Hello,

We build pick-and-place cells for electronics and packaging lines. We need a soft pneumatic two-finger gripper, with its air inlet at the side, for small parts that hard jaws scratch. We expect to take 3,000 a year.

The parts are 3 to 12 mm wide and weigh up to 30 g. We take them by their top 6 mm, dry, and want twice the part's weight in hand at a friction of 0.6. Some arrive from a heat sealer at up to 120 °C. The cells run at up to 5 grips a second. Whatever wears should last a million grips, and our operators must be able to change it at the machine with ordinary hand tools.

Each gripper hangs from a round post, 12 mm in diameter, with an M5 x 0.8 hole 8 mm deep in its flat end. The post can be turned and locked, but carries no air. A tube of 6 mm outside diameter comes down on one side of the post or the other. At some stations it slants by up to 30 degrees along the row. Our valves give a vacuum of -80 kPa, exhaust, and pressure up to 160 kPa. There is no electric supply at the gripper.

The posts stand in rows at 20 mm centres. Across the row there is 45 mm in all, fingers open, and the post need not be in the middle. The fingers must close across the row and keep that direction. From the end of the post to the fingertips we can allow 45 mm. The robot arm is light, so please stay under 25 g.

You have your usual shop and suppliers: sheet metal, casting, machining, plastic and rubber moulding, printing, plating and standard pneumatic parts.

Regards

## Design

**What the fingers must do**

A 30 g part weighs 0.294 N. With twice that in hand, two fingers and a friction of 0.6, each finger must press with 0.294 x 2 / (2 x 0.6) = 0.49 N. Other demands are 3 to 12 mm of part width, a million flexes, and 20 mm between neighbours. The last one pushes everything bulky, the air fitting included, out across the row.

**One chamber, and vacuum to close**

My first thought is two hollow fingers, each bending under its own air. With walls of 1.2 mm and 2 mm of air between them, each would be 4.4 mm thick. The mould would need two long cores only 2 mm thick, which bend easily and spoil the walls, and each finger would need its own seal.

I choose one hollow rubber body, the beak, with a single chamber above two solid fingers. The chamber's floor is a rounded belly hanging between the finger roots, and a sloping gusset ties it to each finger. Vacuum lifts the belly and the gussets pull the fingers together. Pressure pushes it down and spreads them. When vented, the rubber springs back. The fingers need no pivot, spring or sliding seal.

Closing by pressure would grip harder, but a drifting regulator could crush a part. Vacuum can never exceed one atmosphere. It also leaves pressure free for opening, which I need: the moulded gap is 11 mm and the widest part 12 mm.

Each finger swings about its root, 16 mm above the tip. Twenty degrees inward moves the tip 16 x sin 20 = 5.5 mm, which shuts the gap. Fifteen degrees outward gives 4.1 mm a side, a gap of about 19 mm at 160 kPa. At 80 kPa I estimate 15.5 mm, or 1.75 mm of clearance each side of a 12 mm part.

**The beak**

Polyurethane wears better, but 120 °C is too hot for most grades. I take a high-tear silicone of 60 Shore A.

The tips are 12 mm wide and 2.4 mm thick. The gripping faces are parallel for the first 10 mm, with two grooves 0.5 mm deep at 2.8 and 5.9 mm. The gussets meet the faces 9.3 mm up, and their blends start near 8.7 mm, so the top 6 mm of a part goes in freely.

The belly must flex before the walls do, so it is 0.9 mm thick against about 1.2 mm in front and behind and about 1.5 mm outside the finger roots. A branch of the chamber runs down into each root to soften the hinge. Its floor is rounded at R0.9, because a sharp corner there is where a million flexes would start a tear.

At 3,000 a year a single compression mould is enough. It opens front and back, so the grooves run front to back and the belly and gussets never widen away from the middle. The chamber comes from a one-piece forked core, held outside the mouth by both halves. The beak is then stretched off it. The fork measures about 46 mm round and the 9.2 mm mouth 29 mm, so the mouth stretches by about 60%. An 8 mm mouth would have to stretch by 83%, and hot silicone tears easily.

**Holding rubber on metal**

Glue would hold, but operators could not change the beak. A hose clip would add bulk next to the ports. I snap the beak over a spigot instead: a 9.4 mm neck with an 11.8 mm bead at its end. The beak's lip, 5 mm thick, closes behind the bead. At 160 kPa the air pushes the beak off with 0.16 x 109 mm² = 17 N, and that force presses the lip onto the flat back of the bead. A half-round rib of 10.4 mm on the neck stretches the mouth by 13% and seals under vacuum.

A round snap could turn, and the fingers must keep their direction. Two keys, 4 mm wide, are moulded in the beak's seat and lie in slots in the bead. The slots start 0.7 mm below the bead's back, which stays a whole ring for the lip to seal on.

**The connector block**

The block is hexagon bar, 12 mm across flats and 8 mm high, with a solid M5 stud 6 mm long for the post's 8 mm hole. A tapped bore crosses it at mid-height, in line with the closing direction. Its two ends are identical ports, so the tube can come down on either side. One takes the elbow, the other a plug.

Each port has a 5.5 mm gland for a 3.7 x 1 O-ring sitting on a 3.9 mm thread relief. That leaves 0.8 mm for a 1 mm cord, a squeeze of 20% whatever the tightening torque. A flat washer would depend on that torque.

Inside, the elbow's thread and the plug end 2.1 mm apart over the 4 mm air bore. That leaves nearly 8 mm² open, more than the 4.9 mm² of the elbow's own 2.5 mm bore.

Block and plug are turned from brass and nickel plated; the block is also cross-drilled and slotted. The block has 1.08 cm³ of metal, so 9.2 g. Aluminium would save 6 g, but the limit allows brass, whose M5 threads stand repeated changes better. Opening the spigot's bore to 7.8 mm saves about 2.3 g and leaves 0.8 mm of wall in the neck.

**Air in from above**

The inlet is a standard push-in swivel elbow, M5 to 6 mm tube. It turns about the port axis, which suits tubes that slant along the row. Its tube axis stands 20 mm from the stud, leaving 8 mm beside the post. There are no cables.

Its 8 mm hexagon needs care. With a flat facing down it clears the beak by 0.2 mm; with a corner down it would dent it. So the elbow is screwed to its seat with thread locker, then eased back until a flat faces down. That is at most a sixth of a turn, or 0.13 mm, and the O-ring stays in its gland. The plug's hexagon is 7 mm, which clears at any angle.

**Assembly and service**

The O-ring goes on the plug and the plug into the block, tightened to 0.8 N m. The elbow follows. The beak comes last: wet its mouth with alcohol, line up the keys and push until the lip closes. A worn beak should pull off by hand. The elbow should only be changed with the beak off.

**Check against the request**

- Parts 3 to 12 mm wide: the stroke covers them, by estimate; to be tested.
- 30 g with twice the weight in hand: missed on narrow parts. I estimate 1.25 N a finger on an 11 mm part at the upper groove, which is ample, and 0.5 N on a 7 mm part at the tips, which only just reaches the 0.49 N. At 6 mm it is 0.4 N, good for 24 g, and at 3 mm 0.3 N, good for 18 g. A 30 g part 3 mm wide is held with only 1.2 times its weight. Before release, parts up to 8 mm wide need a second beak from a mould of its own, with the same belly and roots but each fingertip 2.5 mm thicker on the inside, for a gap of 11 - 2 x 2.5 = 6 mm. A 3 mm part then asks 6 - 3 = 3 mm of closing, as an 8 mm part does now, for which I estimate 0.65 N. This second beak is not in the model yet, which has only the one with the 11 mm gap. All these forces need testing.
- Top 6 mm of the part: met, about 8.7 mm free.
- 120 °C: met for the silicone that touches the part, which stands about 200 °C; its flexing life in that heat belongs in the test of a million grips. The nitrile rings sit some 30 mm higher; their temperature is to be measured. Above about 100 °C they must change to fluorocarbon, those in the elbow too.
- 5 grips a second: to be tested. A metre of tube with a 4 mm bore holds 12.6 cm³, far more than the beak, so the valve should be close.
- A million grips: to be tested.
- Change at the machine: no tools needed by design; the force to push a beak on and pull it off is to be tested.
- Post and tube: met. The 6 mm stud fits the 8 mm hole, the socket takes 6 mm tube on either side, and the swivel follows the 30 degrees.
- Supply: met for the elbow, rated from -1 to 10 bar. That the beak withstands 160 kPa isn't shown yet and must be tested.
- 20 mm centres: the fitted beak is about 15 mm deep. Its bulge at 160 kPa must be measured, with 5 mm to spare. Elbows slanted alike at 30 degrees stand 20 x cos 30 = 17.3 mm apart and are 11.6 mm in diameter; slanted toward each other, they would meet. This stays open: the buyer must be asked whether any neighbours do, and their tubes would have to be led to slant alike.
- 45 mm across the row: met, about 38 mm with the fingers fully open.
- Closing direction: set at the post and kept by the keys.
- 45 mm reach: met, 37.2 mm.
- 25 g: met by estimate, 20 to 22 g.

Two weak spots remain. The grip relaxes if the vacuum fails, and the part can fall, so the vacuum feed needs a non-return valve ahead of the control valve. And I expect the belly to balloon somewhere above 200 kPa, so the supply needs a relief valve set below that. Both valves belong to the buyer's supply and are still to be asked for.

design.py (build123d, millimetres) builds the pieces and their assembly, and ends with product, the parts list, where each made piece names the folder of its shop programs. Its other words: bodies: what moves as one, the first standing still; joins: how the copies of a body hold; joints: a tree, each at 0 in the pose drawn; holds_by: the pair that keeps a setting, or hand, or load; flexible: thin and springy; stops: copies that meet at the end of a range; order: each copy with the way it comes from, and how far; show: about six seconds of the product at work; stands: false if it is held, hung or bolted down; mounted: what a wall, door or bench holds; bends: pressed aside as the other moves; part_of: the larger machine; limbs: a latch, tab or flap that bends as part of its piece; carries: the load of its use; yearly: how many are made in a year; spec: the ratings, loads, sizes and flows of such a product; drives: what moves each axis; tools: tool points with their payload.

FILE: design.py
"""Soft pneumatic two-finger gripper with side inlet: a hollow silicone beak on a hexagonal connector block."""
import math

from build123d import *


# Beak: the fingertips stand on z = 0, and the fingers close along x
BEAK_H = 29
GAP = 11
TIP_W = 12
TIP_T = 2.4
CORNER_R = 2
BEAK_ROWS = [  # height, size along x, size along y; the fingers taper straight from the crease at the second row
    (0, GAP + 2 * TIP_T, TIP_W), (14, 18, 14), (23, 18.2, 14.4), (BEAK_H, 18, 14.1)]
GRIP_H = 10
KNEE_R = 1.5
ROOT_LEAN = 11.5
GROOVE_Z = (2.8, 5.9)
GROOVE_W = 0.9
GROOVE_DEPTH = 0.5
GROOVE_FLARE = 12
GROOVE_R = 0.2
CROWN_Z = 13.7
BELLY_R = 7
BELLY_Z = CROWN_Z + BELLY_R
BELLY_L = 9.1
BELLY_EDGE_R = 1.5
HORN_R = 0.9
GUSSET_W = 5
GUSSET_H = 6  # most of the rib lies within finger and belly
GUSSET_L = 8.5
GUSSET_FOOT_Z = 9.3
GUSSET_SLOPE = 45
GUSSET_EDGE_R = 0.8
GUSSET_BLEND_R = 1.5
ARCH_WALL = 0.9  # about 0.7 of the outer walls
CHAMBER_ROWS = [(13.2, 15.4, 11.6, 3.8), (21, 12.4, 12, 5.8)]
INNER_HORN_R = 1.8
CHAMBER_ROOF_R = 1
CHAMBER_EDGE_R = 0.9  # rounds the floor into the walls, and the branches fully at their ends
LIP_T = 5  # keeps the beak behind the bead at the pressure limit
MOUTH_D = 9.2
SEAT_GRIP = 0.2  # a side: the seat is moulded this much under the bead
SEAT_R = 0.3
MOUTH_CHAMFER = 0.4
KEY_W = 4  # two keys in the seat fill the bead's slots, and set the closing direction along the ports
KEY_R = 1.2  # their round tops lead them in
KEY_DROP = 0.7  # under the back of the bead, which stays a whole ring

# Threads of stud, plug and ports: ISO 261 M5 x 0.8, to ISO 965 6g and 6H as plated
THREAD_D = 5
PITCH = 0.8
THREAD_CHAMFER = 0.5
RELIEF_D = 3.9
RELIEF_L = 1.2

HEX_EDGE_BREAK = 0.15  # the blunt corners of drawn hexagon bar

# Connector block: its underside is z = 0
BLOCK_AF = 12
BLOCK_H = 8
BLOCK_CHAMFER = 0.15
SEAM = 0.2
STUD_L = 6
PORT_H = BLOCK_H / 2
NECK_D = 9.4
NECK_L = SEAM + LIP_T
RIB_R = 0.5  # half-round rib in the middle of the neck: it stretches the mouth by 13% and seals
BEAD_D = 11.8  # the largest that cleans up on the bar; the air presses the lip on its back, a second seal
BEAD_L = 3.3
SPIGOT_L = NECK_L + BEAD_L
BEAD_LAND = 1.7
BEAD_R = 0.2
NOSE_D = 8.6
AIR_BORE_D = 4
SPIGOT_BORE_D = 7.8
SPIGOT_BORE_L = 8.5
DRILL_POINT = 140

# Both ports are alike, so that plug and elbow may change sides: an O-ring in a gland, and the flat as a metal seat
PORT_RING = (3.7, 1)  # stock O-ring, bore and cord
GLAND_D = 5.5  # squeezes the O-ring by a fifth on the thread's relief, whatever the tightening torque
GLAND_L = 1.3
GLAND_LEAD_IN = 0.3
GLAND_LEAD_ANGLE = 30

# Plug: the face that seats on the block is z = 0
PLUG_AF = 7
PLUG_HEAD_H = 2.8
PLUG_CHAMFER = 0.35
PLUG_SEAT_D = 6.8
PLUG_SEAT_H = 0.3
PLUG_L = 5.4  # leaves the air bore open
PLUG_CLOCK = 15

# Push-in elbow, threaded base: the face that seats on the block is z = 0
BASE_AF = 8
BASE_ROUND_D = 7.8
BASE_HEX_Z = (1.4, 7.8)
BASE_CHAMFER = 0.4
BASE_L = 8.8
BASE_THREAD_L = 4.5
BASE_BORE_D = 2.5
STEM_D = 5.2
STEM_L = 4
BARB_D = 5.9
BARB_Z = (1, 1.8)
SWIVEL_RING = (3.7, 1)  # bore and cord
SWIVEL_GROOVE_Z = (2.1, 3.4)
LEAD_IN = 0.3  # on the ends of stem and collar
SWIVEL_PLAY = 0.05

# Push-in elbow, body and tube socket: z = 0 lies on the swivel axis
TUBE_X = 20
TUBE_D = 6  # ISO 14743 push-in socket for 6 mm tube
SOCKET_D = TUBE_D + 0.1
BEND_D = 8
LEG_L = TUBE_X - BLOCK_AF / 2 - BASE_L - SWIVEL_PLAY
HEAD_TOP = 12.2
HEAD_ROWS = [(2.5, 8.2), (3.2, 10), (4.7, 11.2), (10.6, 11.6), (HEAD_TOP, 11.2)]  # height, diameter
HEAD_BLEND_R = 2
HEAD_EDGE_R = 0.2
PASSAGE_D = 3
TUBE_STOP_Z = 3.4
TUBE_SEAL = (5.8, 1.5)  # bore and cord
TUBE_SEAL_SEAT_D = 8.4
TUBE_SEAL_Z = 5.3
CARTRIDGE_D = 9
BACK_RING_Z = 7.1
BACK_RING_H = 1.6
BACK_RING_FLOOR = 0.3
GRAB_Z = BACK_RING_Z + BACK_RING_H
GRAB_T = 0.15
GRAB_ROOT_D = 8
GRAB_BITE_D = 5.6
GRAB_DROP = 0.6
GRAB_TEETH = 8
SLIT_W = 0.4
COLLAR_Z = GRAB_Z + GRAB_T
COLLAR_D = 10.5
COLLAR_T = 1
COLLAR_PRESS = 0.04
COLLAR_RECESS_D = 7.8
SLEEVE_D = 6.9
SLEEVE_PLAY = 0.1
SLEEVE_FLANGE_D = 11
SLEEVE_FLANGE_T = 1.2
SLEEVE_FLANGE_DRAFT = 6
SLEEVE_TRAVEL = 1
SLEEVE_NOSE_Z = 8.45
SLEEVE_NOSE_D = 6.5
SLEEVE_LEAD_IN = 0.4
SLEEVE_SLITS = 4
HOOK_D = 7.6
HOOK_Z = 11

# Places in the product
BLOCK_Z = BEAK_H + SEAM
PORT_Z = BLOCK_Z + PORT_H

# Each finger bends about its root: shut at about -60 kPa, spread to 15.5 at +80 kPa and to 19.3 at the limit of +160 kPa.
# The rubber is strained by 26% at +80 kPa and 55% at the limit, where the socket still seals with 0.6 MPa all round
ROOT_X = 7
ROOT_Z = 16
CLOSE_ANGLE = 20
OPEN_ANGLE = 15
GRIP_ARM = ROOT_Z - GROOVE_Z[1]
GRIP_N = 1.25  # each finger at -80 kPa, at the upper groove, on a part as wide as the gap
PEAK_GRIP_N = 1.9  # on a part 15 wide; parts 8, 6 and 3 wide are pinched at the tips with 0.65, 0.4 and 0.3
CYCLES_A_SECOND = 5
LIMIT_BAR = 1.6
PAYLOAD_KG = 0.03

OVERRUN = 0.2  # by which a blank is deeper than the loft that trims it
ON_BASE = (Align.CENTER, Align.CENTER, Align.MIN)


def tan(degrees):
    return math.tan(math.radians(degrees))


def arch(wall, horn_r, depth):
    """Finger blanks with the belly between them, set in by wall from the beak's outer faces."""
    face_x = GAP / 2 + wall
    radius = BELLY_R - wall
    half = BELLY_L / 2 - wall * tan(45 / 2)
    end_radius = radius - (depth / 2 - half)
    with BuildPart() as blank:
        Box(2 * GAP, depth, BEAK_H, align=ON_BASE)
        # Parallel gripping faces, and roots that lean in
        with BuildSketch(Plane.XZ) as slot:
            Polygon((0, 0), (face_x, 0), (face_x, GRIP_H),
                    (face_x - (BELLY_Z - GRIP_H) * tan(ROOT_LEAN), BELLY_Z), (0, BELLY_Z), align=None)
            fillet(slot.vertices().group_by(Axis.Y)[1], KNEE_R)
            mirror(about=Plane.YZ)
        extrude(amount=depth, both=True, mode=Mode.SUBTRACT)
        # Belly, bevelled at 45 degrees at both ends
        with BuildSketch(Plane.XY.offset(BELLY_Z)) as belly:
            Polygon((0, -depth / 2), (end_radius, -depth / 2), (radius, -half),
                    (radius, half), (end_radius, depth / 2), (0, depth / 2), align=None)
            fillet(belly.vertices().group_by(Axis.X)[-1], BELLY_EDGE_R)
        revolve(axis=Axis((0, 0, BELLY_Z), (0, 1, 0)))
        # Horns of the scallop, where the belly hinges on the roots
        horns = blank.edges().filter_by_position(Axis.Z, CROWN_Z, BELLY_Z).filter_by(lambda edge: 1 < abs(edge.center().X) < face_x)
        fillet(horns.filter_by(lambda edge: abs(edge.center().Y) < depth / 2 - 0.1), horn_r)
    return blank.part


def gussets():
    """The two ribs through which the belly pulls and pushes the fingers."""
    foot = Plane((GAP / 2, 0, GUSSET_FOOT_Z), x_dir=(0, -1, 0), z_dir=(-1, 0, tan(GUSSET_SLOPE)))
    with BuildPart() as ribs:
        with BuildSketch(foot.offset(-2 * GUSSET_EDGE_R)):
            RectangleRounded(GUSSET_W, GUSSET_H, GUSSET_EDGE_R, align=(Align.CENTER, Align.MIN))
        extrude(amount=GUSSET_L)
        mirror(about=Plane.YZ)
    return ribs.part


def beak_skin():
    """The beak's outside, as one solid."""
    # Tapering from the crease to the tips, and full at the socket
    with BuildPart() as envelope:
        for rows in (BEAK_ROWS[:2], BEAK_ROWS[1:]):
            for z, x, y in rows:
                with BuildSketch(Plane.XY.offset(z)):
                    RectangleRounded(x, y, CORNER_R)
            loft()
    with BuildPart() as skin:
        add(arch(0, HORN_R, max(y for z, x, y in BEAK_ROWS) + OVERRUN))
        add(gussets())
        fillet(skin.edges(Select.NEW), GUSSET_BLEND_R)
        add(envelope.part, mode=Mode.INTERSECT)
        # Grip grooves
        with BuildSketch(Plane.XZ) as grooves:
            with Locations(*[(GAP / 2, z) for z in GROOVE_Z]):
                Trapezoid(GROOVE_W + 2 * GROOVE_DEPTH * tan(GROOVE_FLARE), 2 * GROOVE_DEPTH, 90 - GROOVE_FLARE, rotation=-90)
            fillet(grooves.vertices().group_by(Axis.X)[-1], GROOVE_R)
            mirror(about=Plane.YZ)
        extrude(amount=TIP_W, both=True, mode=Mode.SUBTRACT)
    return skin.part


def key_outline(bead_back):
    """Section of the beak's keys and of the bead's slots, under the height of the bead's back."""
    with BuildSketch(Plane.YZ) as outline:
        with Locations((0, bead_back - KEY_DROP)):
            RectangleRounded(KEY_W, BEAD_L + KEY_R, KEY_R, align=(Align.CENTER, Align.MAX))
    return outline.sketch


def bead_seat():
    """The groove that takes the bead, less the two keys."""
    mouth, seat, lip = MOUTH_D / 2, BEAD_D / 2 - SEAT_GRIP, BEAK_H - LIP_T
    floor = lip - BEAD_LAND - (seat - mouth)
    with BuildPart() as groove:
        with BuildSketch(Plane.XZ) as profile:
            Polygon((0, floor), (mouth, floor), (seat, lip - BEAD_LAND), (seat, lip), (0, lip), align=None)
            fillet(profile.vertices().group_by(Axis.X)[-1], SEAT_R)
        revolve(axis=Axis.Z)
        extrude(key_outline(lip), amount=BEAD_D, both=True, mode=Mode.SUBTRACT)
    return groove.part


def beak_room():
    """The air chamber with a branch in each finger root, and the socket above it."""
    with BuildPart() as room:
        for z, x, y, r in CHAMBER_ROWS:
            with BuildSketch(Plane.XY.offset(z)):
                RectangleRounded(x, y, r)
        loft()
        fillet(room.edges().group_by(Axis.Z)[-1], CHAMBER_ROOF_R)
        add(arch(ARCH_WALL, INNER_HORN_R, CHAMBER_ROWS[-1][2] + OVERRUN), mode=Mode.INTERSECT)
        fillet(room.edges(Select.NEW) + room.edges().group_by(Axis.Z)[0], CHAMBER_EDGE_R)
        # Mouth with its lead-in, and the seat behind the lip
        mouth, roof = MOUTH_D / 2, CHAMBER_ROWS[-1][0]
        with BuildSketch(Plane.XZ):
            Polygon((0, roof), (mouth, roof), (mouth, BEAK_H - MOUTH_CHAMFER), (mouth + MOUTH_CHAMFER, BEAK_H), (0, BEAK_H), align=None)
        revolve(axis=Axis.Z)
        add(bead_seat())
    return room.part


def make_beak():
    # The socket has its moulded size and overlaps the spigot; fitting swells the walls round it by about 0.3
    with BuildPart() as beak:
        add(beak_skin())
        add(beak_room(), mode=Mode.SUBTRACT)
    return beak.part


def hexagon(across_flats, z0, z1, chamfer_0, chamfer_1):
    """A length of hexagon bar with flats toward x, its corners turned off at 30 degrees to each end face."""
    corner = across_flats / 2 / math.cos(math.radians(30))
    with BuildPart() as bar:
        with BuildSketch(Plane.XY.offset(z0)) as section:
            RegularPolygon(corner, 6, rotation=30)
            chamfer(section.vertices(), HEX_EDGE_BREAK)
        extrude(amount=z1 - z0)
        with BuildSketch(Plane.XZ):
            for z, size in ((z0, chamfer_0), (z1, -chamfer_1)):
                width = abs(size) / tan(30)
                if size:
                    Polygon((corner - width, z), (corner + width, z), (corner + width, z + 2 * size), align=None)
        revolve(axis=Axis.Z, mode=Mode.SUBTRACT)
    return bar.part


def threaded_end(length):
    """An M5 end from z = 0 downward, with its relief and lead-in."""
    r = THREAD_D / 2
    with BuildPart() as end:
        with BuildSketch(Plane.XZ):
            Polygon((0, 0), (0, -length), (r - THREAD_CHAMFER, -length), (r, THREAD_CHAMFER - length),
                    (r, -RELIEF_L - (r - RELIEF_D / 2) * tan(30)), (RELIEF_D / 2, -RELIEF_L), (RELIEF_D / 2, 0), align=None)
        revolve(axis=Axis.Z)
    return end.part


def make_connector_block():
    with BuildPart() as block:
        add(hexagon(BLOCK_AF, 0, BLOCK_H, BLOCK_CHAMFER, BLOCK_CHAMFER))
        # Solid mounting stud
        with Locations(Location((0, 0, BLOCK_H), (180, 0, 0))):
            add(threaded_end(STUD_L))
        # Spigot: neck with its sealing rib, rounded bead and lead-in cone
        with BuildSketch(Plane.XZ) as spigot:
            Polygon((0, 0), (0, -SPIGOT_L), (NOSE_D / 2, -SPIGOT_L), (BEAD_D / 2, -NECK_L - BEAD_LAND),
                    (BEAD_D / 2, -NECK_L), (NECK_D / 2, -NECK_L), (NECK_D / 2, 0), align=None)
            fillet(spigot.vertices().group_by(Axis.X)[-1], BEAD_R)
            with Locations((NECK_D / 2, -NECK_L / 2)):
                Circle(RIB_R)
        revolve(axis=Axis.Z)
        # Slots for the beak's keys
        extrude(key_outline(-NECK_L), amount=BEAD_D, both=True, mode=Mode.SUBTRACT)
        # Both ports are one tapped cross bore, with a gland at each end
        with Locations(*[Location((side * BLOCK_AF / 2, 0, PORT_H), (0, side * 90, 0)) for side in (-1, 1)]):
            Hole(THREAD_D / 2)
            CounterSinkHole(GLAND_D / 2, GLAND_D / 2 + GLAND_LEAD_IN * tan(GLAND_LEAD_ANGLE), GLAND_L, 2 * GLAND_LEAD_ANGLE)
        # Air bore, from the cross bore down through the spigot
        with BuildSketch(Plane.XZ.shift_origin((0, 0, -SPIGOT_L))):
            point = (SPIGOT_BORE_D - AIR_BORE_D) / 2 / tan(DRILL_POINT / 2)
            Polygon((0, 0), (SPIGOT_BORE_D / 2, 0), (SPIGOT_BORE_D / 2, SPIGOT_BORE_L), (AIR_BORE_D / 2, SPIGOT_BORE_L + point),
                    (AIR_BORE_D / 2, SPIGOT_L + PORT_H), (0, SPIGOT_L + PORT_H), align=None)
        revolve(axis=Axis.Z, mode=Mode.SUBTRACT)
    return block.part


def make_plug():
    with BuildPart() as plug:
        Cylinder(PLUG_SEAT_D / 2, PLUG_SEAT_H, align=ON_BASE)
        add(hexagon(PLUG_AF, PLUG_SEAT_H, PLUG_SEAT_H + PLUG_HEAD_H, PLUG_CHAMFER, PLUG_CHAMFER))
        add(threaded_end(PLUG_L))
    return plug.part


def make_plug_seal():
    """O-ring, captive in the relief of the plug's thread."""
    with BuildPart() as ring:
        Torus(sum(PORT_RING) / 2, PORT_RING[1] / 2)
    return ring.part


def make_base_seal():
    """The elbow's O-ring, captive in the relief of its thread."""
    with BuildPart() as ring:
        Torus(sum(PORT_RING) / 2, PORT_RING[1] / 2)
    return ring.part


def make_elbow_base():
    stem, groove = STEM_D / 2, SWIVEL_RING[0] / 2
    with BuildPart() as base:
        Cylinder(BASE_ROUND_D / 2, BASE_L, align=ON_BASE)
        add(hexagon(BASE_AF, *BASE_HEX_Z, 0, BASE_CHAMFER))
        add(threaded_end(BASE_THREAD_L))
        # Swivel stem with its barb and O-ring groove
        with BuildSketch(Plane.XZ.shift_origin((0, 0, BASE_L))):
            Polygon((0, 0), (stem, 0), (stem, BARB_Z[0]), (BARB_D / 2, BARB_Z[0]), (stem, BARB_Z[1]),
                    (stem, SWIVEL_GROOVE_Z[0]), (groove, SWIVEL_GROOVE_Z[0]), (groove, SWIVEL_GROOVE_Z[1]),
                    (stem, SWIVEL_GROOVE_Z[1]), (stem, STEM_L - LEAD_IN), (stem - LEAD_IN, STEM_L), (0, STEM_L), align=None)
        revolve(axis=Axis.Z)
        Hole(BASE_BORE_D / 2)
    return base.part


def make_elbow_body():
    bore = STEM_D / 2 + SWIVEL_PLAY
    catch = LEG_L + 2 * SWIVEL_PLAY - BARB_Z[0]
    with BuildPart() as body:
        # Head
        with BuildSketch(Plane.XZ) as head:
            Polygon((0, HEAD_ROWS[0][0]), *[(d / 2, z) for z, d in HEAD_ROWS], (0, HEAD_TOP), align=None)
            fillet(head.vertices().sort_by(Axis.Y)[2:-2], HEAD_BLEND_R)
            fillet(head.vertices().group_by(Axis.Y)[-1].sort_by(Axis.X)[-1], HEAD_EDGE_R)
        revolve(axis=Axis.Z)
        # Neck, quarter bend and leg
        Cylinder(BEND_D / 2, HEAD_ROWS[0][0], align=ON_BASE)
        Cylinder(BEND_D / 2, LEG_L, rotation=(0, 90, 0), align=ON_BASE)
        with BuildSketch():
            Circle(BEND_D / 2)
            split(bisect_by=Plane.YZ, keep=Keep.BOTTOM)
        revolve(axis=Axis((0, 0, 0), (0, -1, 0)), revolution_arc=90)
        # Stepped socket for tube, seal and cartridge
        for z, d in ((0, PASSAGE_D), (TUBE_STOP_Z, SOCKET_D), (TUBE_SEAL_Z, TUBE_SEAL_SEAT_D), (BACK_RING_Z, CARTRIDGE_D)):
            with Locations((0, 0, z)):
                Cylinder(d / 2, HEAD_TOP, align=ON_BASE, mode=Mode.SUBTRACT)
        # Swivel bore, with the groove that catches the barb
        with BuildSketch():
            Polygon((-bore, 0), (LEG_L, 0), (LEG_L, bore), (catch, bore), (catch, BARB_D / 2 + 2 * SWIVEL_PLAY),
                    (LEG_L - BARB_Z[1], bore), (-bore / 3, bore), (-bore, bore / 3), align=None)
        revolve(axis=Axis.X, mode=Mode.SUBTRACT)
    return body.part


def make_swivel_o_ring():
    with BuildPart() as ring:
        Torus(sum(SWIVEL_RING) / 2, SWIVEL_RING[1] / 2)
    return ring.part


def make_tube_seal():
    with BuildPart() as ring:
        Torus(sum(TUBE_SEAL) / 2, TUBE_SEAL[1] / 2)
    return ring.part


def make_back_ring():
    """Shuts the tube seal in, carries the grab ring's rim and leaves its teeth room."""
    with BuildPart() as ring:
        Cylinder(CARTRIDGE_D / 2, BACK_RING_H, align=ON_BASE)
        with Locations((0, 0, BACK_RING_H)):
            CounterBoreHole(SOCKET_D / 2, GRAB_ROOT_D / 2, BACK_RING_H - BACK_RING_FLOOR)
    return ring.part


def make_grab_ring():
    """Spring teeth that bite into the tube and push the release sleeve back."""
    rim, root, bite = CARTRIDGE_D / 2, GRAB_ROOT_D / 2, GRAB_BITE_D / 2
    with BuildPart() as ring:
        with BuildSketch(Plane.XZ):
            Polygon((bite, -GRAB_DROP), (root, 0), (rim, 0), (rim, GRAB_T), (root, GRAB_T), (bite, GRAB_T - GRAB_DROP), align=None)
        revolve(axis=Axis.Z)
        with PolarLocations(root / 2, GRAB_TEETH):
            Box(root, SLIT_W, BACK_RING_H, mode=Mode.SUBTRACT)
    return ring.part


def make_guide_collar():
    seat, guide, recess = (CARTRIDGE_D + COLLAR_PRESS) / 2, (SLEEVE_D + SLEEVE_PLAY) / 2, COLLAR_RECESS_D / 2
    top = HEAD_TOP + COLLAR_T
    with BuildPart() as collar:
        with BuildSketch(Plane.XZ) as profile:
            Polygon((recess, COLLAR_Z), (seat - LEAD_IN * tan(30), COLLAR_Z), (seat, COLLAR_Z + LEAD_IN), (seat, HEAD_TOP),
                    (COLLAR_D / 2, HEAD_TOP), (COLLAR_D / 2, top), (guide, top), (guide, HOOK_Z), (recess, HOOK_Z), align=None)
            fillet(profile.vertices().group_by(Axis.Y)[-1], HEAD_EDGE_R)
        revolve(axis=Axis.Z)
    return collar.part


def make_release_sleeve():
    bore, neck, flange = SOCKET_D / 2, SLEEVE_D / 2, SLEEVE_FLANGE_D / 2
    under = HEAD_TOP + COLLAR_T + SLEEVE_TRAVEL
    top = under + SLEEVE_FLANGE_T
    with BuildPart() as sleeve:
        with BuildSketch(Plane.XZ) as profile:
            Polygon((bore, SLEEVE_NOSE_Z), (SLEEVE_NOSE_D / 2, SLEEVE_NOSE_Z), (HOOK_D / 2, HOOK_Z), (neck, HOOK_Z), (neck, under),
                    (flange, under), (flange - SLEEVE_FLANGE_T * tan(SLEEVE_FLANGE_DRAFT), top),
                    (bore + SLEEVE_LEAD_IN, top), (bore, top - SLEEVE_LEAD_IN), align=None)
            fillet(profile.vertices().sort_by(Axis.X)[-2:], HEAD_EDGE_R)
        revolve(axis=Axis.Z)
        # Slits let the hooks spring through the collar
        with Locations((0, 0, SLEEVE_NOSE_Z)), PolarLocations(neck, SLEEVE_SLITS):
            Box(neck, SLIT_W, HEAD_TOP - SLEEVE_NOSE_Z, align=ON_BASE, mode=Mode.SUBTRACT)
    return sleeve.part


if __name__ == "__main__":
    inlet_port = Location((-BLOCK_AF / 2, 0, PORT_Z), (0, -90, 0))
    spare_port = Location((BLOCK_AF / 2, 0, PORT_Z), (0, 90, 0))
    elbow = Location((-TUBE_X, 0, PORT_Z))
    assembly = Compound(children=[
        Location((0, 0, BLOCK_Z)) * make_connector_block(),  # Connector block-1
        Location((0, 0, 0)) * make_beak(),  # Beak-1
        spare_port * Rotation(0, 0, -PLUG_CLOCK) * make_plug(),  # Plug-1
        spare_port * Location((0, 0, -RELIEF_L / 2)) * make_plug_seal(),  # Plug seal-1
        inlet_port * make_elbow_base(),  # Elbow base-1
        inlet_port * Location((0, 0, -RELIEF_L / 2)) * make_base_seal(),  # Base seal-1
        inlet_port * Location((0, 0, BASE_L + sum(SWIVEL_GROOVE_Z) / 2)) * make_swivel_o_ring(),  # Swivel O-ring-1
        elbow * make_elbow_body(),  # Elbow body-1
        elbow * Location((0, 0, TUBE_SEAL_Z + TUBE_SEAL[1] / 2)) * make_tube_seal(),  # Tube seal-1
        elbow * Location((0, 0, BACK_RING_Z)) * make_back_ring(),  # Back ring-1
        elbow * Location((0, 0, GRAB_Z)) * make_grab_ring(),  # Grab ring-1
        elbow * make_guide_collar(),  # Guide collar-1
        elbow * make_release_sleeve(),  # Release sleeve-1
    ])

# The elbow is bought as one assembled fitting
ELBOW = "push-in swivel elbow fitting PL6-M5, 6 mm tube, -1 to 10 bar"
ELBOW_FIXED = ["Elbow base-1", "Base seal-1", "Swivel O-ring-1"]
ELBOW_TURNING = ["Elbow body-1", "Tube seal-1", "Back ring-1", "Grab ring-1", "Guide collar-1"]
FINGERS = {"left finger": -1, "right finger": 1}


def m5(male, start, end):
    return {"male": male, "d": THREAD_D, "pitch": PITCH, "from": start, "to": end}


def fingers_at(angle):
    return {name: angle for name in FINGERS}


product = {
    "name": "Soft pneumatic two-finger gripper, side inlet",
    "yearly": 3000,
    "pieces": {
        "Beak": {"folder": "beak", "material": "silicone", "finish": "#85859c rubber"},  # high-tear grade, 60 Shore A
        "Connector block": {"folder": "connector_block", "material": "brass C360", "finish": "nickel", "threads": [
            m5(True, [0, 0, BLOCK_H + RELIEF_L], [0, 0, BLOCK_H + STUD_L]),
            m5(False, [GLAND_L - BLOCK_AF / 2, 0, PORT_H], [BLOCK_AF / 2 - GLAND_L, 0, PORT_H])]},
        "Plug": {"folder": "plug", "material": "brass C360", "finish": "nickel",
                 "threads": [m5(True, [0, 0, -RELIEF_L], [0, 0, -PLUG_L])]},
        "Plug seal": {"bought": f"ORING {PORT_RING[0]}x{PORT_RING[1]}", "material": "rubber NBR", "finish": "black rubber"},
        "Elbow base": {"bought": ELBOW, "material": "brass C360", "finish": "nickel",
                       "threads": [m5(True, [0, 0, -RELIEF_L], [0, 0, -BASE_THREAD_L])]},
        "Base seal": {"bought": ELBOW, "material": "rubber NBR", "finish": "black rubber"},
        "Swivel O-ring": {"bought": ELBOW, "material": "rubber NBR", "finish": "black rubber"},
        "Elbow body": {"bought": ELBOW, "material": "PBT-GF30", "finish": "#e2e2ec plastic"},
        "Tube seal": {"bought": ELBOW, "material": "rubber NBR", "finish": "black rubber"},
        "Back ring": {"bought": ELBOW, "material": "acetal (POM)", "finish": "white plastic"},
        "Grab ring": {"bought": ELBOW, "material": "stainless spring steel 301", "finish": "stainless steel", "flexible": True},
        "Guide collar": {"bought": ELBOW, "material": "brass C360", "finish": "nickel"},
        "Release sleeve": {"bought": ELBOW, "material": "acetal (POM)", "finish": "#e8e6ec plastic"},
    },
    "bodies": {
        "gripper": ["Connector block-1", "Beak-1", "Plug-1", "Plug seal-1", *ELBOW_FIXED],
        "elbow": ELBOW_TURNING,
        "sleeve": ["Release sleeve-1"],
    },
    "joins": [["Beak-1", "Connector block-1", "snap"], ["Guide collar-1", "Elbow body-1", "press"]],
    "joints": [
        {"name": "swivel", "type": "hinge", "on": "gripper", "moves": "elbow", "at": [LEG_L - TUBE_X, 0, PORT_Z], "axis": [1, 0, 0],
         "holds_by": ["Swivel O-ring-1", "Elbow body-1"]},
        {"name": "release", "type": "slide", "on": "elbow", "moves": "sleeve", "at": [-TUBE_X, 0, PORT_Z + HEAD_TOP], "axis": [0, 0, -1],
         "range": [0, SLEEVE_TRAVEL]},
    ],
    "stops": [{"joint": "release", "at": at, "between": ["Release sleeve-1", "Guide collar-1"]} for at in (0, SLEEVE_TRAVEL)],
    "bends": [["Grab ring-1", "Release sleeve-1"]],
    # The rubber bends all through root and belly
    "limbs": [
        {"name": name, "of": "Beak-1", "box": [[min(0, side * GAP), -TIP_W, -1], [max(0, side * GAP), TIP_W, ROOT_Z]],
         "at": [side * ROOT_X, 0, ROOT_Z], "axis": [0, side, 0], "range": [-OPEN_ANGLE, CLOSE_ANGLE]}
        for name, side in FINGERS.items()],
    # Supply: one air line from the separate control unit, -80 to +160 kPa; there are no electric parts.
    # The only actuator is the beak's chamber, shut by the block. It bends both fingers alike, with no gearing
    # between them; it is listed on the left one, with the rating of one finger
    "drives": [{"joint": "left finger", "with": "right finger", "by": ["Connector block-1", "Beak-1"],
                "rated": GRIP_N * GRIP_ARM / 1000, "peak": PEAK_GRIP_N * GRIP_ARM / 1000,
                "speed": 2 * (CLOSE_ANGLE + OPEN_ANGLE) * CYCLES_A_SECOND}],
    "tools": [{"on": "Beak-1", "at": [0, 0, GROOVE_Z[1]], "payload_kg": PAYLOAD_KG}],
    "order": [
        {"put": ["Connector block-1"]},
        {"group": "sealed plug", "steps": [{"put": ["Plug-1"]}, {"put": ["Plug seal-1"], "from": [-1, 0, 0], "travel": 8}]},
        {"put": ["@sealed plug"], "from": [1, 0, 0], "travel": 10},  # screwed down on its seat with 0.8 N m
        # The elbow is screwed to its seat with thread locker, then eased back until a flat faces the beak and its
        # corners clear beak and mount: a sixth of a turn or 0.13 at most, over which its O-ring stays in the gland
        {"put": [*ELBOW_FIXED, *ELBOW_TURNING, "Release sleeve-1"], "from": [-1, 0, 0], "travel": 10},
        {"put": ["Beak-1"], "from": [0, 0, -1], "travel": 10},  # wetted with alcohol and stretched over the bead, keys into slots
    ],
    "show": [
        {"move": fingers_at(-OPEN_ANGLE), "seconds": 0.7},  # pressure: spread
        {"move": fingers_at(CLOSE_ANGLE), "seconds": 1.1},  # vacuum: grip
        {"move": fingers_at(CLOSE_ANGLE), "seconds": 0.5},
        {"move": fingers_at(-OPEN_ANGLE), "seconds": 1},  # pressure: let go
        {"move": fingers_at(0), "seconds": 0.6},  # vented
        {"move": {"swivel": 90}, "seconds": 0.8},
        {"move": {"swivel": 0}, "seconds": 0.8},
        {"move": {"release": SLEEVE_TRAVEL}, "seconds": 0.3},
        {"move": {"release": 0}, "seconds": 0.3},
    ],
    "carries": [{"on": ["Beak-1"], "newtons": round(PAYLOAD_KG * 9.81, 2)}],
    "stands": False,
    "mounted": ["Connector block-1"],
    "part_of": "pick-and-place robot",
    "spec": {
        "grams": 19.7,
        "mates": [["Connector block-1", "M5"]],
        "loads": [{"in": "Beak-1", "bar": LIMIT_BAR}],
        # The chamber is a dead end: "out" lies in it, and the air leaves the way it came
        "flows": [{"of": "air", "bar": LIMIT_BAR, "in": [-TUBE_X, 0, PORT_Z + TUBE_SEAL_Z], "out": [0, 0, BELLY_Z], "bore": 2}],
    },
}
